Hi, I'd like you to take on a new machine: a six-axis handling arm that rides on a covered floor track. Our customers have lathes and mills on both sides of an aisle and can't pay for a robot at each one. It has to carry 8 kg with 1.4 m of reach to the wrist centre, on a 4 m track with at least 2.9 m of travel. I want 0.5 m/s or better along the track and 110°/s or better at the three big joints. Grippers bolt to an ISO 9409-1-50-4-M6 face. Our existing cabinet runs it, with 220 V three-phase drives and 24 V, and its cables plug in at one end of the track.

The track, with all that's fixed to it, must fit a strip of floor 5.3 m by 1 m. Floors are up to 10 mm out over that length. The whole thing stays under 1,000 kg, and the arm must come off in one lift on a 250 kg hoist. Chips fall on everything, so keep them off whatever guides the carriage. People walk past and will step on the track, 100 kg at its very edge, and fingers must stay out of the drive. Nothing may drop when the power fails. A runaway at full speed has to be caught mechanically at both ends of the track and of each big joint.

We'll build 200 a year and need a build cost near €16,000 without the cabinet. We have the usual machine builder's shop: turning, milling, grinding, sheet metal, welding, painting and assembly. The biggest mill takes work a metre long. Suppliers give us forgings, plastics, extrusions, castings in all the common metals, and standard drives and bearings.

**Design reasoning**

## What 8 kg at 1.4 m asks of the joints

The links are 170 mm out from the base axis, a 580 upper arm, then 155 up and 650 along to the wrist centre: 170 + 580 + √(155² + 650²) = 1,418 mm. I estimate the upper arm at 24 kg, elbow 19, forearm 11 and wrist 3. Stretched level, the shoulder (J2) holds 9.81 × (24×0.29 + 19×0.60 + 11×1.05 + 3×1.25 + 8×1.35) = 436 N m.

| Axis | Needs | Motor × ratio × efficiency | Reducer rating |
|---|---|---|---|
| Track | 160 carriage + 205 arm + 8 = 373 kg, × 2 m/s² = 746 N | 6.4×50×0.9 / 0.105 m = 2,743 N | 320 N m |
| J1 | about 60 kg m² to 130°/s in 0.3 s: 454 N m | 6.4×121×0.8 = 620 N m | 1,000 N m |
| J2 | 436 N m | 620 N m | 600 N m |
| J3 | 9.81 × (19×0.02 + 11×0.47 + 3×0.67 + 8×0.77) = 135 N m | 3.2×121×0.8 = 310 N m | 245 N m |
| J4, J5 | 9 N m, load at the flange | 71 and 18 N m | 34 and 16 N m |
| J6 | load off centre only | 0.32×50×0.7 = 11 N m | 16 N m |

At 3,000 rpm, 121:1 gives 149°/s; I use 130. One 2 kW motor type serves the track, J1 and J2.

## Fitting drive and cable chain into a metre

| Chosen | Alternative | Why it loses |
|---|---|---|
| Rack and pinion | Ball screw | A 32 mm screw, 3 m between bearings, may turn at about 680 rpm before it whirls; at 20 mm lead that is 0.23 m/s, and a thicker, steeper one goes against the €16,000 |
| Welded box frame, beams and members 175 kg | Plate bed 40 thick | 4 × 0.36 × 0.04 × 7,850 = 452 kg, which takes the machine past 1,000 kg; even so it has under a quarter of the stiffness, and it is too long for the mill |
| Chain on the drive's side, under it | Chain on the far side | 577 + 464 = 1,041 mm wide |
| J1 motor on its axis, solid reducer | Hollow reducer, motor beside it | An extra gear stage, against the €16,000 |
| J5 and J6 motors in the forearm | J6 motor on the wrist | Its cable would have to cross J5 |

The pinion has 70 teeth of module 3. Behind 50:1 it makes one turn a second: π × 210 = 660 mm/s, used at 600. Below 159 mm pitch diameter it would miss 0.5 m/s. A felt pinion oils it, and a pump greases the four rail blocks.

## A straight track on a frame that is never milled

Two 80 × 120 × 6 box beams stand on feet 925 apart. With the arm stretched sideways, one beam carries about 3.8 kN and sags about 0.07 mm between feet (FL³/48EI).

The rails lie on ten loose bars, each 799 long and milled in one clamping. They are set to a straightedge on jack screws, bedded in 3 mm of epoxy and screwed down. The four racks are bedded in epoxy too, and their dowel holes are reamed last.

With J2 at its 1,500 N m peak, about 1,600 N m tips the carriage, whose blocks stand 280 × 372 apart. With the arm pointing diagonally, the worst block takes 3.7/4 + 1.6/2 × √(1/0.28² + 1/0.372²) = 4.5 kN; it is rated 38.7 kN.

## Covers that carry a person

Under each cover seam an 8 × 80 arm reaches out to both skirts. With 1,000 N at its tip, 142 mm from its support: 142,000 / (80×8²/6) = 166 MPa. S355 leaves a factor of two for a hard step; S235 would leave only 1.4.

## Cables through four turning joints

The harness loops round J1's pedestal inside the wide base, crosses J2 and J3 in free loops gripped at both ends, coils round J4's hollow shaft and ends at the wrist motors. Belts carry J5 and J6 on from there, and a mitre pair takes J6 round the corner. No cable passes J5 or J6. J5's motion also turns J6's train, which the controller must cancel.

## Pieces and processes at 200 a year

| Pieces | Material | Process, and what it asks |
|---|---|---|
| Beams, cross members | S235 box | Sawn, drilled, welded; no face is a datum |
| Rail seats, saddles, side plates | S235 | Sawn and milled; under a metre |
| Covers, guards, chain bracket, box | DC01, S235, S355 | Laser and brake; no tooling |
| Carriage plate, 25 thick | S235 | Laser; seats milled, edges chamfered |
| Base, turret, upper arm | Ductile iron | Sand cast; draft, 2.5 mm stock on seats |
| Elbow, forearm, their covers | A356 | Sand cast, to keep weight off J2 |
| Wrist body, nose ring | 6061 | Milled, turned |
| Shafts, tool flange, stop block | C45 | Turned or milled |
| Motors, reducers, rails, racks, chain | – | Bought |

A pattern pays off over 200 castings a year; a die-casting tool wouldn't. The cycloidal reducers bring their own main bearings, so the upper arm can be single-sided and needs no second bearing seat.

## Catching a runaway

Each end of the track has two polyurethane buffers, which must take ½ × 373 × 0.66² = 81 J at the motor's full speed, plus the rotor's share and, while the drive still pushes with its 5,000 N peak, 5 J for each millimetre that they give. They have no energy rating yet. J1 drives a block that slides on a rod between two ring buffers; J2 and J3 meet block buffers 2° beyond their ranges. At 130°/s I estimate 200, 180 and 60 J for these; the buffers are rated 250, 200 and 70 J.

## Building and servicing it

Weld and paint the frame, level and anchor it, then bed seats and racks. Next come the saddles and side plates on the rail blocks, then the covers, and last the carriage plate with its drive; oversize holes set the pinion's mesh. The finger strip then slides in under the plate and is screwed to it from above. The arm goes up joint by joint, with wrist and forearm built on the bench. To take the arm off, undo four M16 bolts, two plugs and an earth wire, and lift by an M12 eye bolt on the shoulder.

## Check against the brief

- **8 kg, 1.4 m:** met, 1,418 mm. J5 allows the full load's centre about 80 mm beyond the flange.
- **Both sides of the aisle:** met, J1 ±170°. J1 leaves out a 20° sector straight over the chain; moving the carriage 250 mm gets round it.
- **4 m track, 2.9 m travel:** met, 3,280 mm between the buffers and 3,140 between the overtravel switches.
- **Speeds:** met, 0.6 m/s and 130°/s.
- **Gripper face, plugs at one end:** met; four M6 on a 50 mm circle, and all six sockets on the box at the track's end.
- **Cabinet:** not shown. It needs seven 220 V drives (three of 10 A, one each of 5.5 and 2.8 A, two of 1.1 A) and 8 A at 24 V; please confirm that yours has them.
- **Strip 5.3 × 1 m:** met, 4,728 × 887 mm.
- **Floor 10 mm out:** met; the jack screws lift 25.
- **Mass:** to be weighed. The budget is 180 + 4×150 = 780 kg; adding up the pieces points to about 868, with 205 for the arm. Both stay inside 1,000 and 250.
- **Chips:** to be tested with swarf. The covers roof the rails and have no holes but those that their screws fill; rows of 5 mm holes, 45 in each cover, would open 6 × 45 × 19.6 = 5,292 mm² to fine swarf. The rack's teeth stand 239 − 210 = 29 mm outside the covers, so chips can get into the mesh; it needs wipers ahead of the pinion.
- **100 kg at the edge:** to be tested; 166 MPa in the arms under the seams. Between these, the 3 × 66 skirt alone would see (1,000 × 667/4) / (3×66²/6) = 77 MPa.
- **Fingers:** met. The guard's edges leave 5 mm to rack, beam and cover. A hand could still reach the pinion through the 35 mm slot between covers and carriage plate, so a 10 × 30 steel strip hangs from the plate along the guard's open side and leaves 35 − 30 = 5 mm above the covers.
- **Power failure:** to be tested. Every motor has a brake; J2's must hold 436/121 = 3.6 N m.
- **Runaway:** missed at the joints, not shown at the track's ends until their buffers have a rating, and all stops are to be tested at full speed. The drives must cap the joints at 130°/s, but a runaway drive may not; at the 149°/s their motors can reach, the energy would exceed the buffers' ratings. The joints need buffers for 200, 180 and 60 J × (149/130)² = 263, 236 and 79 J, plus what a motor adds while it still pushes; that may cost some range. At J2, whose buffer gives 22 mm at 137 mm from the axis, the push alone is 1,500 N m × 22/137 = 241 J more.
- **€16,000:** not costed; suppliers' quotes and shop hours have to settle it before release. The unmilled frame, open rack, solid reducers, shared motor and sand castings serve it.

Trade-offs I accept:

- The A356 is used as cast, so screws in it get reduced torque. J3's twelve M5 would then hold 12 × 6 kN × 0.15 × 0.061 m = 659 N m by friction against a 610 peak, with one pin behind them. That is too little for a joint that could drop its load, so these screws sit in steel thread inserts. The model shows the inserts' holes plain; their thread is cut with the inserts' own tap. Tightened to 10 N m, each must pull 10 kN, which holds 1,098 N m; a cast sample has to prove that pull before release.
- Thick spots in the castings may hold small shrinkage voids; cut up the first ones.
- The rack mesh has 0.2 mm of backlash, so I promise no positioning accuracy yet.
- Large sheet pieces need their edges brushed by hand.

## Still open

The model that follows doesn't have these yet, and they hold up its release:

- stronger joint buffers
- track buffers rated for the carriage, the rotor and the drive's push
- wipers for the rack

design.py (build123d, millimetres) builds the pieces and their assembly, and ends with product, the parts list, where each made piece names the folder of its shop programs. Its other words: bodies: what moves as one, the first standing still; joins: how the copies of a body hold; joints: a tree, each at 0 in the pose drawn; stops: copies that meet at the end of a range; couples: gears, screws, belts and cables; cables: drawn only; order: each copy with the way it comes from, and how far; show: about six seconds of the product at work; stands: false if it is held, hung or bolted down; mounted: what a wall, door or bench holds; yearly: how many are made in a year; spec: the ratings, loads, sizes and flows of such a product; drives: what moves each axis; tools: tool points with their payload. Part 1 of 7:

FILE: design.py
"""Six-axis handling arm, 8 kg and 1.4 m, on a covered rack-and-pinion floor track."""

import math
from collections import namedtuple
from functools import cache

from build123d import *


UP, DOWN, RIGHT, LEFT, FRONT, REAR = (0, 0, 1), (0, 0, -1), (1, 0, 0), (-1, 0, 0), (0, 1, 0), (0, -1, 0)
STOCK = 2.5  # machining stock on castings
FIT = 0.04  # play of a pilot, taken off the shaft
SLIP = 0.015  # play of a bearing's outer ring in its housing, H7
PRESS = 0.02  # a dowel's hole in the piece that keeps it, P7
LEAD, RING_LEAD = 0.5, 1  # lead-in chamfers: the larger one where an O-ring goes in
K5 = 0.01  # a bearing's ground seat on its shaft
FLOAT = 0.5  # end play of a bearing whose shaft a reducer locates
SQUEEZE = 1.025  # a split grommet is so much larger than its hole
MARK_D, MARK_W, MARK_DEPTH = 5, 6, 4  # an axis is at zero when a pin passes its two holes, or a key its two grooves

# Metric screws: pitch, clearance hole, head diameter, counterbore, key
Thread = namedtuple("Thread", "pitch clear head counterbore key")
METRIC = {
    3: Thread(0.5, 3.4, 5.5, 6.5, 2.5), 4: Thread(0.7, 4.5, 7, 8, 3), 5: Thread(0.8, 5.5, 8.5, 10, 4),
    6: Thread(1, 6.6, 10, 11, 5), 8: Thread(1.25, 9, 13, 15, 6), 10: Thread(1.5, 11, 16, 18, 8),
    12: Thread(1.75, 13.5, 18, 20, 10), 16: Thread(2, 17.5, 24, 26, 14), 18: Thread(1, 19, 24, 26, 14),
}
INSERT_D, INSERT_L, INSERT_SINK = 6.04, 10, 0.5  # steel wire inserts for M5 in cast aluminium, and how far they lie below the face
# The thread that holds an insert is cut with the insert's own tap, and left out: its hole is drawn plain, at that thread's full diameter

# A dowel, and how deep it is pressed into the piece that keeps it. One with a land is a diamond pin: it only clocks what a pilot or a round dowel locates
Dowel = namedtuple("Dowel", "d length depth land", defaults=(0,))

# ---- Axes
TRACK_L = 4000
ARM_X = 1542  # the J1 axis along the track
PLATE_TOP = 330
SHOULDER_Y, SHOULDER_Z = 170, 550
UPPER_ARM_L = 580
ELBOW_RISE = 155
FOREARM_L = 650
FLANGE_Y = 100
LEAN, WRIST_DIP = 9, 60

# ---- Frame
BEAM_W, BEAM_H, BEAM_WALL, BEAM_R = 80, 120, 6, 10
BEAM_Y, BEAM_Z = 140, 55
BEAM_TOP, BEAM_SIDE = BEAM_Z + BEAM_H, BEAM_Y + BEAM_W / 2
MEMBER_L, MEMBER_WALL, MEMBER_R = 2 * BEAM_Y - BEAM_W, 10, 15  # cross members
SEATS, SEAT_W, SEAT_T, BED_T = 5, 70, 15, 12  # rail seats, in lengths that the mill's table takes
GROUT_T = 3  # epoxy between the welded frame and what is aligned on it
SEAT_SCREW_Y, SEAT_SCREW_PITCH, SEAT_JACK_PITCH, SEAT_JACK_L, SEAT_MARK_X = 22, 360, 640, 12, 80
SEAT_PITCH, SEAT_GAP, RAIL_Z = TRACK_L / SEATS, 1, BEAM_TOP + GROUT_T + BED_T
FOOT_XS = [150 + 925 * k for k in range(5)]
FOOT_W, FOOT_L, FOOT_T, FOOT_R, FOOT_IN = 140, 185, 15, 20, 60  # FOOT_IN lies under the beam
JACK_Y, JACK_L = 66, 70  # from the beam's side; the screws lift the frame 25, and M16 eye bolts take their place at the second and fourth feet for the crane
ANCHOR_Y, ANCHOR_D, ANCHOR_TOP = 105, 18, 100  # M16 floor anchors
GUSSET_X, GUSSET_T, GUSSET_L, GUSSET_H, GUSSET_TIP = 36, 10, 85, 55, 10
PAD_W, PAD_T, PAD_Y, PAD_DIMPLE = 100, 12, 80, 2
END_T, END_SCREW_Y, END_SCREW_ZS = 15, 65, (80, 150)
STOP_Y, STOP_W, STOP_T, STOP_R, STOP_Z, STOP_TOP, STOP_SCREW_ZS = 105, 40, 45, 12, 185, 338, (220, 250)
BUFFER_D, BUFFER_L, BUFFER_Z, BUFFER_NECK, BUFFER_NECK_L = 40, 50, 315, 26, 12

# ---- Covers
COVERS, COVER_W, COVER_TOP, COVER_SKIRT, COVER_T = 6, 420, 270, 66, 3  # they bear a step
COVER_PITCH = TRACK_L / COVERS
COVER_SCREW_X, COVER_SCREW_Y = 20, 42  # from the seam and from the middle
SUPPORT_L, SUPPORT_W, SUPPORT_T, SUPPORT_SCREW_Y = 60, 120, 6, 42
COVER_ARM_L, COVER_ARM_W, COVER_ARM_T = 80, 404, 8  # under each seam, out to both skirts
SWITCH_D, SWITCH_L, SWITCH_Y, SWITCH_GAP, SWITCH_WAY_D = 18, 90, 80, 2, 14  # inductive switches
SWITCH_REACH, SWITCH_PLAY, SWITCH_PLATE_W, SWITCH_PLATE_T, SWITCH_SCREW_X = 75, 20, 36, 4, 14  # their plates, from a member's middle

# ---- Size 30 profile rails and blocks
RAIL_L, RAIL_W, RAIL_H, RAIL_WAIST, RAIL_PITCH, RAIL_SCREWS, RAIL_SINK = 3960, 28, 26, 20, 80, 50, 12
BLOCK_L, BLOCK_STEEL, BLOCK_W, BLOCK_H, BLOCK_GAP, BLOCK_HOLES = 97, 70, 60, 45, 6, 40
BLOCK_TOP = RAIL_Z + BLOCK_H

# ---- Rack and pinion
MODULE, PINION_TEETH, RACK_TEETH, RACKS, BACKLASH = 3, 70, 96, 4, 0.2
TOOTH_PITCH, PINION_R = math.pi * MODULE, MODULE * PINION_TEETH / 2
RACK_L = RACK_TEETH * TOOTH_PITCH
RACK_X, RACK_Y, RACK_Z, RACK_BAR = 81, -236, 137, 30  # RACK_Y: the pitch line
RACK_SCREWS, RACK_SCREW_Y, RACK_DOWEL, RACK_DOWEL_X = 6, 16, Dowel(8, 45, 12), 410
RACK_GAP = 0.3  # each rack is so much shorter than its teeth, so that the pitch can be set across a joint
LEDGE_W, LEDGE_T, LEDGE_END = 50, 15, 10
PINION_FACE, PINION_L, PINION_HUB, PINION_BORE = 34, 60, 70, 40
DRIVE_X, DRIVE_Y = 1305, RACK_Y - PINION_R
GEARBOX_H, GEARBOX_NECK, GEARBOX_NECK_L, GEARBOX_RATIO = 148, 90, 100, 50

# ---- Carriage
CARRIAGE_X, CARRIAGE_L, CARRIAGE_W, CARRIAGE_T = 1152, 650, 490, 25
TONGUE_L, TONGUE_Y, DRIVE_WINDOW, PLATE_CHAMFER = 328, -440, 140, 3
PLATE_UNDER = PLATE_TOP - CARRIAGE_T
PLATE_SKIM, SKIM_W, SKIM_MARGIN = 1, 40, 5  # the plate's milled seats, for the side plates and the arm
PLATE_BREAK = PLATE_SKIM + LEAD  # its lower edge is broken, along those seats too
SADDLE_XS, SADDLE_L = (1357, 1729), 145
SADDLE_IN, SADDLE_T, SADDLE_LEG, SADDLE_GAP, SADDLE_OUT, SADDLE_DROP, SADDLE_FOOT = 46, 20, 38, 60, 102, 58, 23  # from the block's top centre
SADDLE_SHOULDER, SADDLE_MARK_X = 6, 64  # the shoulder is pushed against the block's reference side
SIDE_T, SIDE_SCREW_X, SIDE_HOLE_D = 20, 50, 9
SADDLE_DOWEL_X, PLATE_DOWEL_X, SADDLE_DOWEL, PLATE_DOWEL = 30, 20, Dowel(8, 20, 10), Dowel(8, 16, 10)
SADDLE_DIAMOND = SADDLE_DOWEL._replace(land=1.6)  # in the second hole
SIDE_Y, SIDE_Z = BEAM_Y + SADDLE_OUT - SIDE_T / 2, BLOCK_TOP - SADDLE_DROP + SADDLE_FOOT
CAM_L, CAM_W, CAM_T, CAM_Y, CAM_SCREW_X, CAM_SCREW_Y = 630, 42, 5, 89, 55, 102  # it lies flush in the saddles
DRIVE_PLATE_L, DRIVE_PLATE_YS, DRIVE_PLATE_T, DRIVE_SCREW_X, DRIVE_SCREW_Y = 288, (-462, -255), 20, 105, 55
GUARD_L, GUARD_Z, GUARD_T, GUARD_GAP = 358, 117, 2, 5  # GUARD_GAP: to rack, beam and cover, too narrow for a finger
STRIP_L, STRIP_W, STRIP_H = GUARD_L - GUARD_T, 10, PLATE_UNDER - COVER_TOP - GUARD_GAP  # the finger strip closes the slot over the covers, along the guard's open side
STRIP_AT, STRIP_SCREW_XS, STRIP_SINK = (CARRIAGE_X + STRIP_L / 2, (STRIP_W - COVER_W) / 2), (1285, 1415), 6
Pump = namedtuple("Pump", "x y tank top neck")
GREASE_PUMP, OIL_PUMP = Pump(1187, -184, 115, 301, 103), Pump(1203, -63, 85, 262, 90)
PUMP_BODY, PUMP_OFFSET, PUMP_FOOT_T, PUMP_SCREW_X, PUMP_SCREWS = 64, 22, 8, 66, 40
DISTRIBUTOR_AT, DISTRIBUTOR_L, DISTRIBUTOR_W, DISTRIBUTOR_H, DISTRIBUTOR_PITCH = (1209, -245), 88, 22, 20, 13
ZERO_PIN_AT = (1205, 0)  # the tool is brought to its tip to check the arm's zeros
SPARE_HOLES = [(1200, 120), (1215, 60), (1255, 155), (1300, 115), (1300, 155)]  # M6, for the user's fittings
FELT_TEETH, FELT_FACE, FELT_TURN, FELT_BACKLASH = 18, 28, 220, 0.5  # a felt pinion, fed through its axle, oils the pinion's flanks
FELT_AXLE_D, FELT_COLLAR, FELT_DROP, FELT_STUD_L, FELT_INLET = 12, 18, 9, 12, 26
FELT_ARM_Z, FELT_ARM_T, FELT_ARM_W, FELT_ARM_XS, FELT_SCREWS = 176, 4, 36, (-15, 22, 58), (44, 10)  # its bracket, from the axle
FELT_AT = tuple(round(MODULE * (PINION_TEETH + FELT_TEETH) / 2 * way(math.radians(FELT_TURN)), 2) for way in (math.cos, math.sin))
OIL_WAY, GREASE_WAY, GREASE_WAY_D = (DRIVE_X + FELT_AT[0], DRIVE_Y + FELT_AT[1]), (1262, 226), 12  # lines to the felt pinion, and on both sides to the blocks
TRAVEL = (BUFFER_L - END_T - CARRIAGE_X, TRACK_L + END_T - BUFFER_L - CARRIAGE_X - CARRIAGE_L)

# ---- Cable chain, its guides and the connection box
CHAIN_Y, CHAIN_W, CHAIN_H, CHAIN_CHEEK, CHAIN_PITCH, CHAIN_R, CHAIN_LINKS = -427, 226, 50, 12, 72, 142, 7
CHAIN_END_X, CHAIN_END_L, DECK_Z = 1649, 100, 300
RUN_XS, CHAIN_BAR, CHAIN_RELIEF = (150, 255), 6, 4  # the fixed end; the crossbars, and how far the outer ones stand back to pass the guides' screws
RUN_LINKS = math.ceil((CHAIN_END_X + TRAVEL[1] - RUN_XS[1]) / CHAIN_PITCH)  # as many as the whole stroke takes
GUIDE_X, GUIDE_L, GUIDE_LEG, GUIDE_T, GUIDE_Z, GUIDE_PITCH = 90, 2220, 50, 3, 12, 60
GUIDE_HALF, GUIDE_SCREW = 118, 86  # outer face and screws, from the chain's middle
OUTRIGGER_XS, OUTRIGGER_W, OUTRIGGER_T, OUTRIGGER_SCREW_ZS = (39, 240, 1200, 2160, 2460, 3420, 3960), 36, 8, (76, 95)
OUTRIGGER_TIP, HAT_SCREW = 150, 132
BRACKET_T, BRACKET_W, BRACKET_XS, BRACKET_SCREW_X, BRACKET_SCREW_YS = 6, 196, (1440, 1517, 1700), 1460, (-350, -415)
BRACKET_HOLE_XS, BRACKET_HOLE_D = (1540, 1580, 1620, 1660), 8  # for cable ties
BOX_XS, BOX_W, BOX_TOP, BOX_T, BOX_LIP = (-195, -5), 290, 235, 2, 22
BOX_SIDE_X, BOX_SIDE_ZS = -46, (46, 121, 196)  # the hood's side screws
BOX_SIDE_T, BOX_GASKET_T, BOX_GASKET_GAP, BOX_GASKET_W = 3, 3, 2, 10  # welded sides close the box under its hood, and foam seals its rim
HOOD_STUD_D, HOOD_STUD_L = 4, 10  # for the hood's earth strap
BOX_FOOT_XS, BOX_FOOT_Y, BOX_FOOT_D, BOX_FOOT_T, BOX_FOOT_L, FOOT_NUT_H = (-175, -30), 120, 25, 5, 40, 3  # two nuts lock each foot to the box's floor
HAT_L, HAT_TOP, HAT_T = 72, 109, 3
OBLONG_L, OBLONG_W, OBLONG_SCREWS = 96, 34, 110
OBLONG_SOCKETS = [(-355, 155), (-355, 75)]
# No two sockets take the same plug
Socket = namedtuple("Socket", "d flats plug poles at")
BOX_SOCKETS = {
    "Track socket": Socket(32, 36, 24, "3 x 40 A + earth + 9 signal poles, 630 V", (-448, 137)),
    "Pump socket": Socket(20, 24, 14, "4 x 10 A, 60 V", (-448, 89)),
    "Box socket": Socket(22, 26, 16, "12 signal poles, 60 V", (-512, 137)),
    "Earth socket": Socket(25, 30, 18, "one earth pole, 63 A", (-512, 89)),
}
TRUNK_POLES = "6 x 40 A + earth + 14 signal poles, 630 V", "3 x 25 A + 9 x 13 A + earth + 34 signal poles, 630 V"
ENTRY_L, ENTRY_W, ENTRY_Z = 190, 56, 68  # the box's cable entry
CLINCH_D, CLINCH_OUT, CLINCH_H = 5.4, 7.9, 2  # self-clinching nuts
# Each cable's place across the chain, and its diameter
CHAIN_LANES = {"earth": (-75, 4), "track": (-55, 9), "first trunk": (-25, 16), "second trunk": (20, 16), "grease": (45, 5), "oil": (53, 5)}

# ---- Bought drives: the motors have standard flanges, the reducers the sizes of their class and not of one make
Servo = namedtuple("Servo", "side pilot pilot_l pcd screw flange length cap cap_l shaft shaft_l key socket")
MAIN_SERVO = Servo(130, 110, 8, 145, 8, 12, 140, 86, 32, 22, 40, 6, 100)
ELBOW_SERVO = MAIN_SERVO._replace(length=125)
ROLL_SERVO = Servo(60, 50, 3, 70, 4, 8, 102, 52, 24, 14, 28, 5, 36)
WRIST_SERVO = Servo(40, 30, 2.5, 46, 4, 5, 78, 36, 20, 8, 23, 0, 27)
MOTOR_SOCKET_D, MOTOR_SOCKET_L, MOTOR_PLUG_D, MOTOR_PLUG_RISE, MOTOR_PLUG_L = 23, 12, 27, 16, 38  # M23, on the large motors; the small ones have flying leads
MOTOR_PLUG_TURNS = {"Track": -90, "J1": 0, "J2": 215, "J3": 200}
COUPLING_L, COUPLING_DS = 60, {"J3": 21, "J4": 17, "J5": 17, "J6": 17}  # plug and socket in a lead
Cycloid = namedtuple("Cycloid", "flange_d pcd screw tapped spigot flange back out carrier out_pcd out_screw dowel out_dowel")
J1_REDUCER = Cycloid(208, 190, 8, 18, 170, 24, 28, 48, 140, 104, 12, Dowel(8, 24, 12, 1.6), Dowel(12, 24, 12, 2.4))
J2_REDUCER = Cycloid(183, 166, 8, 18, 148, 22, 24, 42, 122, 96, 10, Dowel(8, 24, 12, 1.6), Dowel(12, 24, 12, 2.4))
J3_REDUCER = Cycloid(133, 122, 5, 11, 108, 20, 22, 36, 92, 72, 8, Dowel(6, 24, 10, 1.2), Dowel(10, 24, 12, 2))
CASE_SCREWS, CARRIER_SCREWS, CARRIER_BORE, CYCLOID_RATIO = 12, 8, 32, 121
GEAR_REACH, GEAR_L, GEAR_D = 54, 64, 18  # from the motor's face to the reducer, and to the input gear's end
Wave = namedtuple("Wave", "flange_d pcd screw flange body length pilot output out_pcd out_screw boss dowel dowel_pcd")
ROLL_REDUCER = Wave(93, 82, 5, 8, 70, 42, 50, 54, 30, 5, 18, Dowel(4, 10, 6, 0.8), 40)
WRIST_REDUCER = Wave(80, 72, 4, 6, 58, 32, 36, 44, 24, 4, 12, Dowel(3, 8, 4, 0.6), 34)
WAVE_SCREWS, OUTPUT_SCREWS, WAVE_BOSS_L, ROLL_RATIO, WRIST_RATIO = 6, 8, 3, 80, 50
WAVE_DOWEL_TURN = 180 / OUTPUT_SCREWS  # between two screws
CORD, GROOVE_DEPTH, GROOVE_W = 3, 2.5, 4.15  # O-rings

# ---- Base, from the J1 axis on the carriage plate
BASE_FOOT, BASE_FOOT_T, BASE_FOOT_R, BASE_BOLTS = 362, 22, 36, 306
BASE_R, BASE_H, BASE_WALL, BASE_FLOOR = 180, 250, 9, 12
PEDESTAL_R, PEDESTAL_WALL, PEDESTAL_T, PEDESTAL_RIM, PEDESTAL_RING = 83, 11, 22, 4, 45
BASE_BOX_W, BASE_BOX_Y, BASE_BOX_H, BASE_OPENING = 210, -280, 203, (160, 150)
BASE_PLATE_T, BASE_PLATE_SCREWS = 5, (184, 174)
BASE_DOWELS, BASE_DOWEL = [(-110, 160), (110, -160)], Dowel(10, 22, 12)
BASE_DIAMOND = BASE_DOWEL._replace(land=2)  # in the second hole
# J1's stop is a block that slides on a rod between two buffers, sunk in the box's roof. The dog meets its finger at 172 degrees, and either buffer
# takes the 200 J of the stretched arm, its payload and its rotor at full speed in 28 mm, with about 20 kN
J1_STOP_Y, J1_STOP_Z, J1_STOP_W, J1_STOP_L, J1_STOP_FINGER, J1_STOP_TOP, J1_STOP_STROKE = -218, 173, 56, 62, 24, 235, 32
J1_BUFFER_D, J1_BUFFER_L, STOP_ROD_D, STOP_ROD_L, STOP_ROD_SCREW_X = 56, 50, 25, 204, 91
TROUGH_PLAY, TROUGH_FLOOR, TROUGH_WALL = 2, 141, 10
STOP_LID, STOP_LID_Y, STOP_LID_T, STOP_LID_SCREWS = (196, 78), -220, 2, (180, 56)
DOG_Y, DOG_L, DOG_W, DOG_T, DOG_H, DOG_FINGER, DOG_SCREW_X, DOG_SCREW_Y, DOG_SKIM = 192, 90, 25, 16, 45, 28, 30, 189, 2
DOG_DOWEL, J1_MARK_R = Dowel(12, 24, 12), 171
DRAIN_Z, DRAIN_D, DRAIN_FITTING_L, DRAIN_UNION_L, DRAIN_UNION_HEAD = 38, 8, 20, 24, 8  # J1's grease is piped out through the wall
BASE_SOCKETS = {"Base socket": Socket(40, 46, 32, TRUNK_POLES[0], (-44, 53)), "Second base socket": Socket(45, 50, 36, TRUNK_POLES[1], (16, 53))}
BASE_EARTH, BASE_PLUG_L, BASE_EARTH_AT = (62, 53), 45, (126, -166)  # earth screws on the connector plate and in the foot
CLAMP_AT, CLAMP_TURN, CLAMP_D, CLAMP_W, CLAMP_BAND, CLAMP_LEG = (30, -135), 30, 40, 20, 2.5, 30  # the harness's clamp on the floor
CLAMP_TWIST = -175  # the harness lies turned by so much in the clamp's insert
BOARD_L, BOARD_W, BOARD_T, BOARD_SCREWS, BOARD_Z, SPACER_L = 100, 40, 1.6, (90, 30), 97, 8
BOARD_INLET, BOARD_OUTLETS = (-30, 0), [(-10, 12), (30, 12)]  # its connectors
CELL_D, CELL_L, CELLS, CELL_PITCH, HOLDER_Z, HOLDER_SCREWS = 14.5, 50.5, 6, 17, 147, 118  # ER14505

# ---- Turret, in the base's coordinates
J1_MOTOR_Z = 268
J1_CASE_Z = J1_MOTOR_Z - GEAR_REACH - J1_REDUCER.back
J1_OUT_Z = J1_CASE_Z - J1_REDUCER.out
TURRET_Z, TURRET_R, TURRET_RIM, TURRET_DECK, TURRET_FLOOR, TURRET_HUB_R = 252, 201, 262, 272, 264, 107
DRUM_R, DRUM_WALL, DRUM_TOP = 172, 12, 331
CHEEK_OUT, CHEEK_IN = 130, 110
CHEEK_LINE = [(-180, 332), (-125, 370), (-34, 450), (-18, 472), (42, 472), (118, 445), (180, 445)]
STRUT_X, STRUT_LINE, STRUT_WALL = -90, [(74, 322), (138, 322), (213, 447), (146, 447)], 11
RIB_XS, RIB_LINE = (10, 60), [(72, 322), (158, 322), (255, 478), (112, 478), (104, 400)]
J2_MOTOR_X = -23
J2_CASE_X = J2_MOTOR_X + GEAR_REACH + J2_REDUCER.back
SHOULDER_RINGS = [(93, 5), (104, 28), (110, 77)]  # radius, and where it ends
J1_BOSS_D = 174
TURRET_WAY_Y, TURRET_WAY_D, CHEEK_WAY = -134, 40, (55, 395)  # cable ways
Stops = namedtuple("Stops", "angles radius x lug_w buffer_w buffer_d buffer_l stud stud_l")
J2_RANGE, OVERRUN = (-85, 120), 2  # from upright; the buffers stand so many degrees beyond a range
J2_STOPS = Stops((J2_RANGE[0] - OVERRUN, J2_RANGE[1] + OVERRUN), 137, 97, 46, 34, 48, 45, 8, 12)  # on a post of the cheek and a horn of the strut; each takes 180 J in 22 mm
BUFFER_FOOT = 5  # the steel foot of a block buffer
STRUT_RELIEF = [(192, 449), (216, 449), (216, 426)]  # lets the arm run on into the front buffer
STOP_SEAT_XS, HORN_FOOT, POST_FOOT_Z = (80, 113), (150, 345), 422
J1_PORTS, J2_PORT_X, J3_PORT_X, PORT_D = [(76, 0), (0, -76)], 16, 12, 6  # grease ports
LIFT_X, LIFT_SEAT_D, LIFT_SKIM = 45, 32, 2  # an M12 thread on top of the shoulder takes the arm's eye bolt, DIN 580, 340 kg
# Each cable's place in the harness, and its diameter; the harness lies turned by so much in the turret's floor and cheek
HARNESS_TURN, CHEEK_TURN = -60, -110
HARNESS_LANES = {"J1": (-9.5, 5.5, 9), "J2": (-9.5, -5.5, 9), "J3": (-1, -4, 7), "J4": (7, -4, 6), "J5": (-1, 4, 6), "J6": (7, 4, 6), "earth": (13, 0, 4)}
ARM_LANES = {name: (u - 3, v, d) for name, (u, v, d) in HARNESS_LANES.items() if name not in ("J1", "J2")}  # those that go on up the arm
HATCH_Z, HATCH_L, HATCH_W, HATCH_H, HATCH_R, HATCH_SCREWS, HATCH_WINDOW = 368, 120, 86, 25, 10, (102, 68), (80, 50)

# ---- Upper arm, from the J2 axis; x as in the base
HUB_FACE, HUB_WEB, HUB_OUT = J2_CASE_X + J2_REDUCER.out, 22, 137
Hub = namedtuple("Hub", "z radius recess")
SHOULDER_HUB, ELBOW_HUB, HUB_IN = Hub(0, 82, 126), Hub(UPPER_ARM_L, 64, 94), 91
SPAR_IN, SPAR_KNEE, SPAR_OUT, SPAR_HALF, SPAR_CROWN, SPAR_WALL = 115, 160, 193, 57, 33, 8
SPAR_BAND_X, SPAR_STEP = 141, 4  # a raised band runs along each side, from hub to hub
SPAR_ZS = (48, 85, 462, 540)  # where it rises from the hubs
SPAR_WAY_X, SPAR_WAY_D, SPAR_WINDOW, SPAR_LID, SPAR_LID_T = 160, 28, (34, 290), (60, 330), 2
SHOULDER_BUSH_ZS, ELBOW_BUSH_ZS, SPAR_BOSS_W = (87, 53), (470, 524), 42  # from their collars inside the spar to their mouths
LUG_X, LUG_ZS = 82, (113, 160)  # the cast stop block
ELBOW_LUG_X, ELBOW_LUG_RS = HUB_IN - STOCK, (58, 104)  # J3's
PLUG_D, PLUG_T, PLUG_IN, PLUG_PCD, ARM_EARTH_Z = 54, 6, 9, 44, 35  # locating plugs and earth screw

# ---- Elbow housing, from the J3 axis; y runs along the forearm
J3_MOTOR_X = -15
J3_CASE_X = J3_MOTOR_X + GEAR_REACH + J3_REDUCER.back
ELBOW_BLOCK, ELBOW_RING_R, ELBOW_RING_X, ELBOW_RECESS = 134, 76, 46, (18, 92)
BARREL_R, BARREL_WALL, BARREL_YS = 78, 8, (11, 218)
TAIL_Y, TAIL_R, TAIL_ROOM_R, BULGE_X, BULGE_HALF, BULGE_R = -67, 76, 64, -105, 56, 30
CAP_FLANGE, CAP_R, CAP_END_R, CAP_BULGE_L, CAP_L, CAP_WALL, CAP_PCD = 7, 64, 56, 37, 77, 4.5, 140
JUNCTION_X, JUNCTION_YS, JUNCTION_H, JUNCTION_WALL, JUNCTION_LID_T = 140, (60, 152), 134, 7, 3
JUNCTION_WAY, JUNCTION_WAY_D, TAIL_WAY, TAIL_WAY_D = (116, 106), 32, (-56, 20), 18  # cable ways; each passes a plug beside the leads that lie in it
# A wall between box and barrel holds two grommets that grip the leads beyond their plugs, and a partition, open for the boring head, parts J4's coil from the fixed leads
LEAD_WALL_XS, LEAD_WALL_SILL, PARTITION_YS, PARTITION_BORE = (72, 79), 24, (103, 108), 100
LEAD_WAYS = {"Motor lead bush": (27, 89, 41), "Coil bush": (25, 121, 42)}  # diameter, and y and z from the J4 axis
COIL_R, COIL_Y, COIL_QUARTERS = 45, 118, 11  # over the range of J4 its radius goes from 38 to 55
J3_WAY_Y, J3_WAY_D, J3_WAY_DIP = 52, 24, 45  # where J3's lead leaves the barrel, low on its left
JUNCTION_SPREAD, COUPLING_SPREAD, JUNCTION_COUPLING_Z = 1.75, 2.7, 118  # the leads fan out through the grommet to their couplings
FOAM_T, FOAM_GRIP, JUNCTION_FOAM_W = 12, 1, 54  # foam pads keep the couplings from rattling
J3_RANGE = (-155, 80)  # from square to the upper arm
J3_STOPS = Stops((J3_RANGE[0] - OVERRUN, J3_RANGE[1] + OVERRUN), 85, 99, 16, 26, 36, 30, 6, 10)  # on a sector of the elbow's ring; each takes 60 J in 14 mm
SECTOR_R, SECTOR_END, SECTOR_BACK = 72, 112, 17
BOSS_YS, BOSS_L, BOSS_W, BOSS_RISE = (-19, 127), 64, 20, 4  # pads for the user's fittings
ADAPTER_Y, ADAPTER_D, ADAPTER_T, ADAPTER_PILOT, ADAPTER_L, ADAPTER_PCD = -5, 124, 10, 94, 18, 112
J4_CASE_Y = ADAPTER_Y + ADAPTER_L
J4_OUT_Y = J4_CASE_Y + ROLL_REDUCER.length
Ring = namedtuple("Ring", "bore outside width")
ROLL_BEARING, ROLL_BEARING_Y, ROLL_SEAL, ROLL_SEAL_Y = Ring(65, 100, 18), 176, Ring(110, 130, 12), 202
ROLL_TUBE, ROLL_BORE, ROLL_WALL, ROLL_WINDOW_Y, ROLL_WINDOW_D = 50, 40, 10, 156, 25

# ---- Forearm, from where the J4 axis passes over J3
ROOT_Y, ROOT_T, ROOT_D, ROOT_PCD, ROOT_WAY = 230, 10, 152, 136, 28
ROOT_ANGLES = (-27, -10, 10, 27)  # from top and bottom, where a driver passes the fork
ROOT_SEAT_D = 124  # outside this, the flange is milled for the screws' heads
RING_Y, RING_PCD, RING_SCREWS, RING_DOWEL = 220, 92, 8, Dowel(5, 10, 5, 1)  # a pin stands out of each face of the ring
NECK_D, NECK_BORE, NECK_RIB, NECK_RIB_RS = 76, 60, 10, (58, 47)
FORK_Y, FORK_HALF, FORK_GAP, FORK_SIDE, FORK_EDGE, FORK_CORNER, FORK_WALL = 328, 55, 45, 64, 50, 34, 7
CROTCH_LINE = [(538, 55), (572, 12)]
BAY_YS, BAY_HALF, BAY_FLOOR, BAY_RIM = (400, 532), 23, 54, 39  # the motors' bay
# The wrist motors' couplings lie side by side under the left cover; the leads from the neck reach them by a window in the cheek
NECK_COUPLING_X, NECK_COUPLING_Y, NECK_COUPLING_Z, LEAD_BEND = -66, 382, 10, 18
LEAD_WINDOW_Y, LEAD_WINDOW_H, COUPLING_ROOM_Y, COUPLING_ROOM_H, NECK_FOAM_XS = 356, 32, 374, 48, (-80, -46)
SIDE_COVER_H, SIDE_COVER_EDGE, SIDE_COVER_WALL = 21, 43, 4  # its cored ceiling clears the pulleys by 3.7 and more
GASKET_T, GASKET_GAP, GASKET_RIM, BELT_WAY = 1, 0.8, 5, 44
SIDE_COVER_SCREWS = [(360, -24), (360, 24), (575, -31), (575, 31)]
MOTOR_PLATE, MOTOR_PLATE_T, MOTOR_PLATE_SCREWS, MOTOR_PLATE_PLAY = (48, 74), 4, (26, 60), 5
BELT_PITCH, BELT_W, BELT_LAND, BELT_BACK, BELT_TOOTH = 3, 9, 0.38, 0.8, 1.1  # HTD 3M
Belt = namedtuple("Belt", "motor driven teeth")
J5_BELT, J6_BELT = Belt(20, 32, 125), Belt(24, 24, 167)
PULLEY_X, PULLEY_HUB, PULLEY_HUB_L, PULLEY_FACE, PULLEY_FLANGE = 57.5, 16, 7.5, 10.3, 1.2
STUB_D, STUB_FLAT, STUB_END = 8, 3.5, 77  # the shaft ends that carry pulleys and mitre gears

# ---- Wrist, from its centre; y is the J6 axis
WRIST_HALF, WRIST_R, WRIST_CROWN, WRIST_STEP_R, WRIST_NOSE = 43, 42, 24, 38, 50
J5_CASE_X = -BAY_FLOOR - WRIST_REDUCER.flange
J5_OUT_X, WRIST_WEB, WRIST_BORE = J5_CASE_X + WRIST_REDUCER.length, 6, 38
TRUNNION_XS, TRUNNION_D, TRUNNION_PCD = (27, 34, 40, 45), 54, 46
FORK_CLIP_T, FORK_CLIP_GROOVE = 2, 58  # DIN 472, size 55
PULLER_D, PULLER_R, PULLER_ROOM = 10, 31, 66  # two notches let a puller's claws behind the fork's bearing
J5_MARK = (28, 28)
PULLER_PLUG_L, ZERO_PLUG_L, PLUG_TIGHT = 9, 8, 0.4  # rubber plugs shut these holes and the zero hole, which open toward the tool
FORK_BEARING, MITRE_BEARING = Ring(35, 55, 10), Ring(10, 22, 6)
MITRE_MODULE, MITRE_TEETH, MITRE_FACE, MITRE_HUB, MITRE_BACK = 1.5, 20, 7, 20, 25.5
MITRE_SHIM, MITRE_SPACER_L = 0.5, 21  # behind the driven gear; the shim is chosen on the bench for the gear's mounting distance
NOSE_D, NOSE_END = 84, 81
J6_OUT_Y = WRIST_NOSE + WRIST_REDUCER.length
FLANGE_D, FLANGE_PCD, FLANGE_RECESS, FLANGE_WEB = 63, 50, 31.5, 7  # ISO 9409-1-50-4-M6


# ---------------------------------------------------------------- Features

# kind: "tap" and "ream" are blind; "tap through", "clear" (for a screw), "sunk" and "plain" go through depth.
# spots lie on the face that the tool enters, way points out of it; sink is a counterbore's depth.
Holes = namedtuple("Holes", "kind size spots way depth sink", defaults=(0,))
# A milled round, depth down from at; cored is what is open before, and fit marks a seat with a lead-in.
Round = namedtuple("Round", "at way d depth cored fit lead", defaults=(0, False, LEAD))
# A groove in a bore, width down from at.
Groove = namedtuple("Groove", "at way d width bore")
# A milled flat or pocket, depth down from at.
Pocket = namedtuple("Pocket", "at way width length depth radius", defaults=(10,))
# A zero groove with round ends, depth down from at.
Mark = namedtuple("Mark", "at way along length depth", defaults=(MARK_DEPTH,))
# A bent sheet: the middle line of its section in a plane, drawn out to both sides of it.
Sheet = namedtuple("Sheet", "plane line thickness radius length")
Window = namedtuple("Window", "at way width length radius")
# A turned piece along z: (diameter, end) steps from start, (from, width, diameter) grooves, and where steps stay sharp.
Turned = namedtuple("Turned", "start outside inside grooves sharp", defaults=((), (), ()))

ABOVE = (Align.CENTER, Align.CENTER, Align.MIN)
ORIGIN = (0, 0, 0)


def facing(at, way):
    return Plane(at, x_dir=FRONT if way[0] else RIGHT, z_dir=way)


def seat(at, way=UP, turn=0):
    return facing(at, way).location * Rot(0, 0, turn)


def spots_on(at, way, points):
    return [tuple(round(v, 4) for v in facing(at, way).from_local_coords(point)) for point in points]


def bolt_circle(at, way, pcd, count, start=None):
    turns = [math.radians((180 / count if start is None else start) + 360 * k / count) for k in range(count)]
    return spots_on(at, way, [(pcd / 2 * math.cos(t), pcd / 2 * math.sin(t)) for t in turns])


def corners(at, way, width, length):
    return spots_on(at, way, [(u * width / 2, v * length / 2) for u, v in ((1, 1), (-1, 1), (-1, -1), (1, -1))])


def row(middle, pitch, count):
    return [middle + pitch * (k - (count - 1) / 2) for k in range(count)]


def dowel_hole(d, at, way, depth, pcd=0, turn=0, keeps=True):
    """On a bolt circle; the piece that keeps the dowel has the tight hole."""
    return Holes("ream", round(d - PRESS * keeps, 2), bolt_circle(at, way, pcd, 1, turn), way, depth)


def tap_drill(size):
    return round(size - METRIC[size].pitch + 0.01, 1)


def o_ring_bore(seat_d):
    return round(seat_d - 2 * GROOVE_DEPTH, 1)


def drilled_depth(holes):
    """How deep the drill's full diameter goes."""
    return holes.depth + {"tap": 2.5 * METRIC.get(holes.size, METRIC[4]).pitch, "ream": 2}.get(holes.kind, 0)


def hole_profile(holes):
    r, depth = holes.size / 2, holes.depth
    if holes.kind in ("tap", "ream"):
        core, floor = tap_drill(holes.size) / 2 if holes.kind == "tap" else r, drilled_depth(holes)
        return [(0, 0), (r, 0), *[(r, -depth), (core, -depth)] * (core < r), (core, -floor), (0, -floor - core * math.tan(math.radians(20)))]
    if holes.kind in ("clear", "sunk"):
        r = METRIC[holes.size].clear / 2
    mouth = [(r, 0)]
    if holes.kind == "sunk":
        mouth = [(1.125 * holes.size, 0), (r, r - 1.125 * holes.size)]
    elif holes.sink:
        head = METRIC[holes.size].counterbore / 2
        mouth = [(head, 0), (head, -holes.sink), (r, -holes.sink)]
    return [(0, 0), *mouth, (r, -depth), (0, -depth)]


def round_profile(cut):
    r, lead = cut.d / 2, cut.lead * cut.fit
    return [(0, 0), (r + lead, 0), *[(r, -lead)] * cut.fit, (r, -cut.depth), (0, -cut.depth)]


def stepped(piece, inside=False):
    """The (radius, z) line along the steps, with a lead-in on each edge that stands out."""
    line, out = [], -1 if inside else 1
    steps = (piece.inside or [(0, piece.outside[-1][1])]) if inside else piece.outside
    for k, (d, end) in enumerate(steps):
        r, begin = d / 2, steps[k - 1][1] if k else piece.start
        first = d > 0 and (k == 0 or out * (d - steps[k - 1][0]) > 4 * LEAD)
        last = d > 0 and end not in piece.sharp and (k == len(steps) - 1 or out * (d - steps[k + 1][0]) > 4 * LEAD)
        line += [(r - out * LEAD, begin), (r, begin + LEAD)] if first else [(r, begin)]
        line += [(r, end - LEAD), (r - out * LEAD, end)] if last else [(r, end)]
    return line


def outline(points, radius=0):
    """A polygon; radius rounds all its corners, or is a list with one for each."""
    with BuildSketch() as sketch:
        with BuildLine():
            Polyline(*points, close=True)
        make_face()
        radii = radius if isinstance(radius, list) else [radius] * len(points)
        for size in sorted(set(radii) - {0}):
            fillet([sketch.vertices().sort_by_distance((*point, 0))[0] for point, r in zip(points, radii) if r == size], size)
    return sketch.sketch


def oblong(width, length, radius=0, at=(0, 0)):
    return outline([(at[0] + u * width / 2, at[1] + v * length / 2) for u, v in ((1, 1), (-1, 1), (-1, -1), (1, -1))], radius)


def key_slot(width, length, turn=90):
    with BuildSketch() as slot:
        SlotOverall(length, width, rotation=turn)
    return slot.sketch


def revolved(profile, radius=0):
    with BuildPart() as solid:
        revolve(Plane.XZ * outline(profile, radius), Axis.Z)
    return solid.part


# The next helpers work on the part that is being built.

def block(x0, x1, y0, y1, z0, z1, mode=Mode.ADD):
    with Locations(((x0 + x1) / 2, (y0 + y1) / 2, (z0 + z1) / 2)):
        Box(abs(x1 - x0), abs(y1 - y0), abs(z1 - z0), mode=mode)


def rod(d, length, at=ORIGIN, way=UP, mode=Mode.ADD):
    with Locations(seat(at, way)):
        Cylinder(d / 2, length, align=ABOVE, mode=mode)


def tube(outside, bore, z0, z1, mode=Mode.ADD):
    add(revolved([(bore / 2, z0), (outside / 2, z0), (outside / 2, z1), (bore / 2, z1)]), mode=mode)


def spun(profile, at=ORIGIN, way=UP, radius=0, mode=Mode.ADD):
    add(seat(at, way) * revolved(profile, radius), mode=mode)


def prism(sketch, length, at=ORIGIN, way=UP, mode=Mode.ADD):
    extrude(facing(at, way) * sketch, length, dir=way, mode=mode)


def blend(builder, radius=3, select=Select.NEW):
    """Rounds the inside corners that the last feature left, or all of them, for the foundry"""
    part, faces = builder.part, {}
    for face in part.faces():
        for edge in face.edges():
            faces.setdefault(edge, []).append(face)

    def is_inside_corner(edge):
        one, other = (face.normal_at(edge @ 0.5) for face in (faces[edge][0], faces[edge][-1]))
        return one.dot(other) < 0.8 and part.is_inside(edge @ 0.5 + (one - other) * 0.05)

    fillet(list(filter(is_inside_corner, builder.edges(select))), radius)


def machine(cuts):
    for cut in cuts:
        if isinstance(cut, Holes):
            drill = revolved(hole_profile(cut))
            with Locations(*[seat(spot, cut.way) for spot in cut.spots]):
                add(drill, mode=Mode.SUBTRACT)
        elif isinstance(cut, Round):
            spun(round_profile(cut), cut.at, cut.way, mode=Mode.SUBTRACT)
        elif isinstance(cut, Groove):
            rod(cut.d, cut.width, cut.at, tuple(-v for v in cut.way), Mode.SUBTRACT)
        elif isinstance(cut, Pocket):
            prism(oblong(cut.width, cut.length, cut.radius), -cut.depth, cut.at, cut.way, Mode.SUBTRACT)
        elif isinstance(cut, Mark):
            extrude(Plane(cut.at, x_dir=cut.along, z_dir=cut.way) * key_slot(MARK_W, cut.length, 0), -cut.depth, dir=cut.way, mode=Mode.SUBTRACT)
        else:
            extrude(facing(cut.at, cut.way) * oblong(cut.width, cut.length, cut.radius), 7, both=True, mode=Mode.SUBTRACT)


def machined(blank, cuts):
    with BuildPart() as piece:
        add(blank)
        machine(cuts)
    return piece.part


def fold(sheet):
    points = [Vector(*point) for point in sheet.line]
    ways = [(b - a).normalized() for a, b in zip(points, points[1:])]
    normals = [Vector(-way.Y, way.X) for way in ways]
    mitres = [normals[0], *((a + b) / (1 + a.dot(b)) for a, b in zip(normals, normals[1:])), normals[-1]]
    turns = [0, *(math.copysign(1, a.cross(b).Z) for a, b in zip(ways, ways[1:])), 0]
    edge, radii = [], []
    for side in (1, -1):
        edge += [tuple(p + m * side * sheet.thickness / 2)[:2] for p, m in zip(points, mitres)][::side]
        radii += [0 if not t else sheet.radius + sheet.thickness * (t != side) for t in turns][::side]
    extrude(sheet.plane * outline(edge, radii), sheet.length / 2, both=True)


def lathe(piece):
    spun(stepped(piece) + stepped(piece, inside=True)[::-1])
    for z, width, d in piece.grooves:
        tube(d + 10, d, z, z + width, Mode.SUBTRACT)


def belt_centres(belt):
    """The distance between the pulleys at which the belt is taut."""
    free = BELT_PITCH * (belt.teeth - (belt.motor + belt.driven) / 2)
    step = BELT_PITCH * (belt.driven - belt.motor) / math.pi
    return round((free + math.sqrt(free ** 2 - 2 * step ** 2)) / 4, 2)


# ---------------------------------------------------------------- Track

RAIL_HOLE_XS = row(TRACK_L / 2, RAIL_PITCH, RAIL_SCREWS)
RACK_SCREW_PITCH = RACK_L / RACK_SCREWS
FRAME_EARTH = Holes("tap through", 6, [(2 * OUTRIGGER_XS[0], -BEAM_W / 2, OUTRIGGER_SCREW_ZS[0] - BEAM_Z - BEAM_H / 2)], REAR, BEAM_WALL)
SEAT_XS, SEAT_SCREW_XS, SEAT_JACK_XS = row(TRACK_L / 2, SEAT_PITCH, SEATS), row(0, SEAT_SCREW_PITCH, 3), row(0, SEAT_JACK_PITCH, 2)
BEAM_SEAT_HOLES = Holes("tap through", 6, [(x + dx, y, BEAM_H / 2) for x in SEAT_XS for dx in SEAT_SCREW_XS for y in (-SEAT_SCREW_Y, SEAT_SCREW_Y)], UP, BEAM_WALL)
FRONT_BEAM_CUTS = [Holes("tap through", 6, [(x, -BEAM_W / 2, z - BEAM_Z - BEAM_H / 2) for x in OUTRIGGER_XS for z in OUTRIGGER_SCREW_ZS], REAR, BEAM_WALL), FRAME_EARTH, BEAM_SEAT_HOLES]


def bed(length, width, height, shoulder_y, depth):
    """The top of a bar, milled down from its -y edge to a shoulder."""
    span = width / 2 + shoulder_y + 2
    return Pocket((0, shoulder_y - span / 2, height), UP, length + 4, span, depth, 1)


# No face of the welded frame is a datum. The seats are milled loose; each row is pushed against one straightedge, levelled on its jack screws in
# epoxy putty, and screwed down when that has set. The rear row is gauged from the front one, within 0.03
SEAT_L, SEAT_MARK_DEPTH, SEAT_UNDER_HEAD = SEAT_PITCH - SEAT_GAP, 7, 5.5
SEAT_SIDES = [(-SEAT_SCREW_Y, BED_T), (SEAT_SCREW_Y, SEAT_T)]  # on the bed, and on the shoulder
SEAT_SCREW_HOLES = [Holes("clear", 6, [(x, y, top) for x in SEAT_SCREW_XS], UP, top, top - SEAT_UNDER_HEAD) for y, top in SEAT_SIDES]
SEAT_JACK_HOLES = [Holes("tap through", 6, [(x, y, top) for x in SEAT_JACK_XS], UP, top) for y, top in SEAT_SIDES]
RAIL_SEAT_CUTS = [
    bed(SEAT_L, SEAT_W, SEAT_T, RAIL_W / 2, SEAT_T - BED_T),
    Holes("tap through", 8, [(x, 0, BED_T) for x in row(0, RAIL_PITCH, RAIL_SCREWS // SEATS)], UP, BED_T),
    Mark((SEAT_MARK_X, -SEAT_W / 2, BED_T), UP, FRONT, 20, SEAT_MARK_DEPTH),
    *SEAT_SCREW_HOLES,
    *SEAT_JACK_HOLES,
]
# Each rack is hung from a jig on the front rail's blocks, set to its neighbour with a gauge rack, and bedded in putty on the ledge, with a release
# agent. Its screw holes are spotted through it, and its dowel holes are reamed through rack and ledge together, last of all
LEDGE_Y, LEDGE_L = -BEAM_SIDE - LEDGE_W / 2, TRACK_L - LEDGE_END - RACK_X
LEDGE_SCREW_Y, RACK_MIDDLES = RACK_Y + RACK_SCREW_Y - LEDGE_Y, row(RACKS * RACK_L / 2, RACK_L, RACKS)
RACK_LEDGE_CUTS = [
    Holes("tap through", 8, [(x - LEDGE_L / 2, LEDGE_SCREW_Y, LEDGE_T) for middle in RACK_MIDDLES for x in row(middle, RACK_SCREW_PITCH, RACK_SCREWS)], UP, LEDGE_T),
    Holes("ream", RACK_DOWEL.d - PRESS, [(x - LEDGE_L / 2, LEDGE_SCREW_Y, LEDGE_T) for middle in RACK_MIDDLES for x in row(middle, 2 * RACK_DOWEL_X, 2)], UP, LEDGE_T),
]


END_SCREW_SPOTS = [(y, z) for y in row(0, END_SCREW_Y, 3) for z in END_SCREW_ZS]
CROSS_MEMBER_CUTS = [
    Holes("tap through", 8, [(0, y, BEAM_H / 2) for y in (-SUPPORT_SCREW_Y, SUPPORT_SCREW_Y)], UP, MEMBER_WALL),
    Holes("tap through", 6, corners((0, 0, BEAM_H / 2), UP, 2 * SWITCH_SCREW_X, 2 * SWITCH_Y), UP, MEMBER_WALL),
]
END_MEMBER_CUTS = [*CROSS_MEMBER_CUTS, Holes("tap through", 10, [(-BEAM_W / 2, y, z - BEAM_Z - BEAM_H / 2) for y, z in END_SCREW_SPOTS], LEFT, MEMBER_WALL)]


def box_section(length, at, way, cuts=(), wall=BEAM_WALL, radius=BEAM_R):
    with BuildPart() as section:
        prism(oblong(BEAM_W, BEAM_H, radius), length, at, way)
        prism(oblong(BEAM_W - 2 * wall, BEAM_H - 2 * wall, radius - wall), length, at, way, Mode.SUBTRACT)
        machine(cuts)
    return section.part


def make_rear_beam():
    return box_section(TRACK_L, ORIGIN, RIGHT, [BEAM_SEAT_HOLES])


def make_front_beam():
    return box_section(TRACK_L, ORIGIN, RIGHT, FRONT_BEAM_CUTS)


@cache
def make_cross_member():
    return box_section(MEMBER_L, (0, -MEMBER_L / 2, 0), FRONT, CROSS_MEMBER_CUTS, MEMBER_WALL, MEMBER_R)


@cache
def make_end_member():
    return box_section(MEMBER_L, (0, -MEMBER_L / 2, 0), FRONT, END_MEMBER_CUTS, MEMBER_WALL, MEMBER_R)


def flat_bar(length, width, height, cuts):
    with BuildPart() as bar:
        Box(length, width, height, align=ABOVE)
        machine(cuts)
    return bar.part


def flat_plate(size, radius, thickness, cuts):
    with BuildPart() as plate:
        prism(oblong(*size, radius), -thickness)
        machine(cuts)
    return plate.part


@cache
def make_rail_seat():
    return flat_bar(SEAT_L, SEAT_W, SEAT_T, RAIL_SEAT_CUTS)


def make_rack_ledge():
    return flat_bar(LEDGE_L, LEDGE_W, LEDGE_T, RACK_LEDGE_CUTS)


@cache
def make_seat_grout():
    holes = Holes("clear", 6, [(x, y, GROUT_T) for x in SEAT_SCREW_XS + SEAT_JACK_XS for y, _ in SEAT_SIDES], UP, GROUT_T)
    return flat_bar(SEAT_L, BEAM_W - 2 * BEAM_R, GROUT_T, [holes])


@cache
def make_rack_grout():
    holes = Holes("clear", 8, [(x, 0, GROUT_T) for x in row(0, RACK_SCREW_PITCH, RACK_SCREWS) + row(0, 2 * RACK_DOWEL_X, 2)], UP, GROUT_T)
    return flat_bar(RACK_L - SEAT_GAP, LEDGE_W + 2 * LEDGE_SCREW_Y, GROUT_T, [holes])


FOOT_CUTS = [Holes("tap through", 16, [(0, JACK_Y, FOOT_T)], UP, FOOT_T)]

@cache
def make_foot():
    with BuildPart() as foot:
        prism(oblong(FOOT_W, FOOT_L, [FOOT_R, FOOT_R, 5, 5], (0, FOOT_L / 2 - FOOT_IN)), FOOT_T)
        with BuildSketch():
            with Locations((0, ANCHOR_Y)):
                SlotOverall(2 * ANCHOR_D, ANCHOR_D)
        extrude(amount=FOOT_T, mode=Mode.SUBTRACT)
        machine(FOOT_CUTS)
    return foot.part


@cache
def make_gusset():
    with BuildPart() as gusset:
        prism(outline([(0, 0), (GUSSET_L, 0), (GUSSET_L, GUSSET_TIP), (GUSSET_TIP, GUSSET_H), (0, GUSSET_H)]), GUSSET_T)
    return gusset.part


LEVELLING_PAD_CUTS = [Round((0, JACK_Y - PAD_Y, PAD_T), UP, ANCHOR_D, PAD_DIMPLE)]  # takes the jack screw's tip


def levelling_pad_blank():
    with BuildPart() as blank:
        prism(oblong(PAD_W, PAD_W, 10), PAD_T)
        prism(key_slot(ANCHOR_D + 2, PAD_W), PAD_T, (0, ANCHOR_Y - PAD_Y - ANCHOR_D / 2 - 1 + PAD_W / 2, 0), mode=Mode.SUBTRACT)  # passes the anchor
    return blank.part


@cache
def make_levelling_pad():
    with BuildPart() as pad:
        add(levelling_pad_blank())
        machine(LEVELLING_PAD_CUTS)
    return pad.part


END_PLATE_CUTS = [
    Holes("clear", 10, [(y, z, END_T) for y, z in END_SCREW_SPOTS], UP, END_T),
    Holes("tap through", 10, [(y, z, END_T) for y in (-STOP_Y, STOP_Y) for z in STOP_SCREW_ZS], UP, END_T),
]


@cache
def make_end_plate():
    half = [(BEAM_SIDE, BEAM_Z), (BEAM_SIDE, BEAM_TOP), (COVER_W / 2, COVER_TOP - COVER_SKIRT), (COVER_W / 2, COVER_TOP)]
    with BuildPart() as plate:
        prism(outline(half + [(-y, z) for y, z in half[::-1]], 4), END_T)
        machine(END_PLATE_CUTS)
    return plate.part


STOP_MITRE = 30
STOP_BRACKET_CUTS = [
    Holes("clear", 10, [(-STOP_T / 2, 0, z - STOP_Z) for z in STOP_SCREW_ZS], LEFT, STOP_T, 14),
    Holes("tap", 10, [(STOP_T / 2, 0, BUFFER_Z - STOP_Z)], RIGHT, 20),
]


@cache
def make_stop_bracket():
    rise, top = STOP_T / 2 * math.tan(math.radians(STOP_MITRE)), STOP_TOP - STOP_Z
    with BuildPart() as bracket:
        prism(outline([(-STOP_T / 2, rise), (STOP_T / 2, -rise), (STOP_T / 2, top), (-STOP_T / 2, top)], [0, 0, 0, STOP_R]), STOP_W, (0, STOP_W / 2, 0), REAR)
        machine(STOP_BRACKET_CUTS)
    return bracket.part


COVER_HALF = (COVER_W - COVER_T) / 2
COVER = Sheet(Plane.YZ, [(-COVER_HALF, -COVER_SKIRT), (-COVER_HALF, -COVER_T / 2), (COVER_HALF, -COVER_T / 2), (COVER_HALF, -COVER_SKIRT)], COVER_T, 3, math.floor(COVER_PITCH) - 1)
COVER_CUTS = [Holes("clear", 5, corners(ORIGIN, UP, COVER_PITCH - 2 * COVER_SCREW_X, 2 * COVER_SCREW_Y), UP, COVER_T)]


def bent_piece(sheet, cuts):
    with BuildPart() as piece:
        fold(sheet)
        machine(cuts)
    return piece.part


@cache
def make_track_cover():
    return bent_piece(COVER, COVER_CUTS)


SUPPORT_H, SUPPORT_WEB = COVER_TOP - COVER_T - COVER_ARM_T - BEAM_TOP, (SUPPORT_T - SUPPORT_L) / 2
SUPPORT = Sheet(Plane.XZ, [(SUPPORT_L / 2, SUPPORT_H - SUPPORT_T / 2), (SUPPORT_WEB, SUPPORT_H - SUPPORT_T / 2), (SUPPORT_WEB, SUPPORT_T / 2), (SUPPORT_L / 2, SUPPORT_T / 2)], SUPPORT_T, 10, SUPPORT_W)
DRIVER_D = 16  # holes that pass the support's screws and their driver
SUPPORT_CUTS = [
    Holes("clear", 8, [(0, y, SUPPORT_T) for y in (-SUPPORT_SCREW_Y, SUPPORT_SCREW_Y)], UP, SUPPORT_T),
    Holes("plain", DRIVER_D, [(0, y, SUPPORT_H) for y in (-SUPPORT_SCREW_Y, SUPPORT_SCREW_Y)], UP, SUPPORT_T),
]
COVER_ARM_CUTS = [
    Holes("plain", DRIVER_D, [(0, y, 0) for y in (-SUPPORT_SCREW_Y, SUPPORT_SCREW_Y)], UP, COVER_ARM_T),
    Holes("tap through", 5, corners(ORIGIN, UP, 2 * COVER_SCREW_X, 2 * COVER_SCREW_Y), UP, COVER_ARM_T),
]


@cache
def make_cover_support():
    return bent_piece(SUPPORT, SUPPORT_CUTS)


@cache
def make_cover_arm():
    return flat_plate((COVER_ARM_L, COVER_ARM_W), 5, COVER_ARM_T, COVER_ARM_CUTS)


SWITCH_PLATE_CUTS = [Holes("clear", 6, [(x, 0, SWITCH_PLATE_T) for x in (-SWITCH_SCREW_X, SWITCH_SCREW_X)], UP, SWITCH_PLATE_T)]


@cache
def make_switch_plate():
    start, end = -SWITCH_SCREW_X - 10, SWITCH_REACH + (SWITCH_PLAY + SWITCH_PLATE_W) / 2
    with BuildPart() as plate:
        with BuildSketch():
            add(oblong(end - start, SWITCH_PLATE_W, 5, ((start + end) / 2, 0)))
            with Locations((SWITCH_REACH, 0)):
                SlotCenterToCenter(SWITCH_PLAY, SWITCH_D + 0.5, mode=Mode.SUBTRACT)  # sets where it trips
        extrude(amount=SWITCH_PLATE_T)
        machine(SWITCH_PLATE_CUTS)
    return plate.part


OUTRIGGER_LEG, OUTRIGGER_FLAT = -BEAM_SIDE - OUTRIGGER_T / 2, GUIDE_Z - OUTRIGGER_T / 2
OUTRIGGER = Sheet(Plane.YZ, [(OUTRIGGER_LEG, 107), (OUTRIGGER_LEG, BEAM_Z), (OUTRIGGER_LEG - (BEAM_Z - OUTRIGGER_FLAT) / math.tan(math.radians(30)), OUTRIGGER_FLAT), (CHAIN_Y - OUTRIGGER_TIP, OUTRIGGER_FLAT)], OUTRIGGER_T, 8, OUTRIGGER_W)
OUTRIGGER_CUTS = [
    Holes("clear", 6, [(0, -BEAM_SIDE - OUTRIGGER_T, z) for z in OUTRIGGER_SCREW_ZS], REAR, OUTRIGGER_T),
    Holes("tap through", 6, [(0, CHAIN_Y + y, GUIDE_Z) for y in (-HAT_SCREW, -GUIDE_SCREW, GUIDE_SCREW, HAT_SCREW)], UP, OUTRIGGER_T),
]


@cache
def make_outrigger():
    return bent_piece(OUTRIGGER, OUTRIGGER_CUTS)


GUIDE = Sheet(Plane.YZ, [(GUIDE_T / 2, GUIDE_LEG), (GUIDE_T / 2, GUIDE_T / 2), (GUIDE_LEG, GUIDE_T / 2)], GUIDE_T, 3, GUIDE_L - 1)
GUIDE_CUTS = [Holes("clear", 6, [(x, GUIDE_HALF - GUIDE_SCREW, GUIDE_T) for x in row(0, GUIDE_PITCH, GUIDE_L // GUIDE_PITCH)], UP, GUIDE_T)]


@cache
def make_chain_guide():
    return bent_piece(GUIDE, GUIDE_CUTS)


CLIP = Sheet(Plane.YZ, [(-GUIDE_T / 2, GUIDE_LEG - 4), (-GUIDE_T / 2, GUIDE_T / 2), (GUIDE_HALF - OUTRIGGER_TIP, GUIDE_T / 2)], GUIDE_T, 3, OUTRIGGER_W)
CLIP_CUTS = [Holes("clear", 6, [(0, GUIDE_HALF - HAT_SCREW, GUIDE_T)], UP, GUIDE_T)]


def make_guide_clip():
    return bent_piece(CLIP, CLIP_CUTS)


# The connection box, from the chain's middle line on the floor
BOX_RIM = BOX_TOP - BOX_T - BOX_GASKET_GAP
BOX_LEFT, BOX_RIGHT, BOX_FLOOR, BOX_CEILING = BOX_XS[0] + BOX_T / 2, BOX_XS[1] - BOX_T / 2, GUIDE_Z + BOX_T / 2, BOX_RIM - BOX_T / 2
BOX_IN, BOX_SCREW_Y, BOX_SEAM_Z = BOX_W - 2 * (BOX_T + BOX_SIDE_T) - 1, 105, 27
BOX_LID_XS = (BOX_XS[0] + 14, BOX_XS[1] - 14)
BOX_PANEL = Sheet(Plane.XZ, [(BOX_LEFT + BOX_LIP, BOX_CEILING), (BOX_LEFT, BOX_CEILING), (BOX_LEFT, BOX_FLOOR), (BOX_RIGHT - BOX_T, BOX_FLOOR), (BOX_RIGHT - BOX_T, BOX_FLOOR + BOX_LIP)], BOX_T, 2, BOX_IN)
BOX_EARTH = Holes("plain", CLINCH_D, [(sum(BOX_XS) / 2, -BOX_SCREW_Y, GUIDE_Z + BOX_T)], UP, BOX_T)
BOX_PANEL_NUTS = [
    Holes("plain", CLINCH_D, [(BOX_LID_XS[0], y, BOX_RIM) for y in (-BOX_SCREW_Y, BOX_SCREW_Y)], UP, BOX_T),
    Holes("plain", CLINCH_D, [(BOX_XS[1] - BOX_T, y, BOX_SEAM_Z) for y in (-BOX_SCREW_Y, 0, BOX_SCREW_Y)], RIGHT, BOX_T),
    BOX_EARTH,
]
BOX_FOOT_HOLES = Holes("clear", 6, [(x, y, GUIDE_Z) for x in BOX_FOOT_XS for y in (-BOX_FOOT_Y, BOX_FOOT_Y)], DOWN, BOX_T)
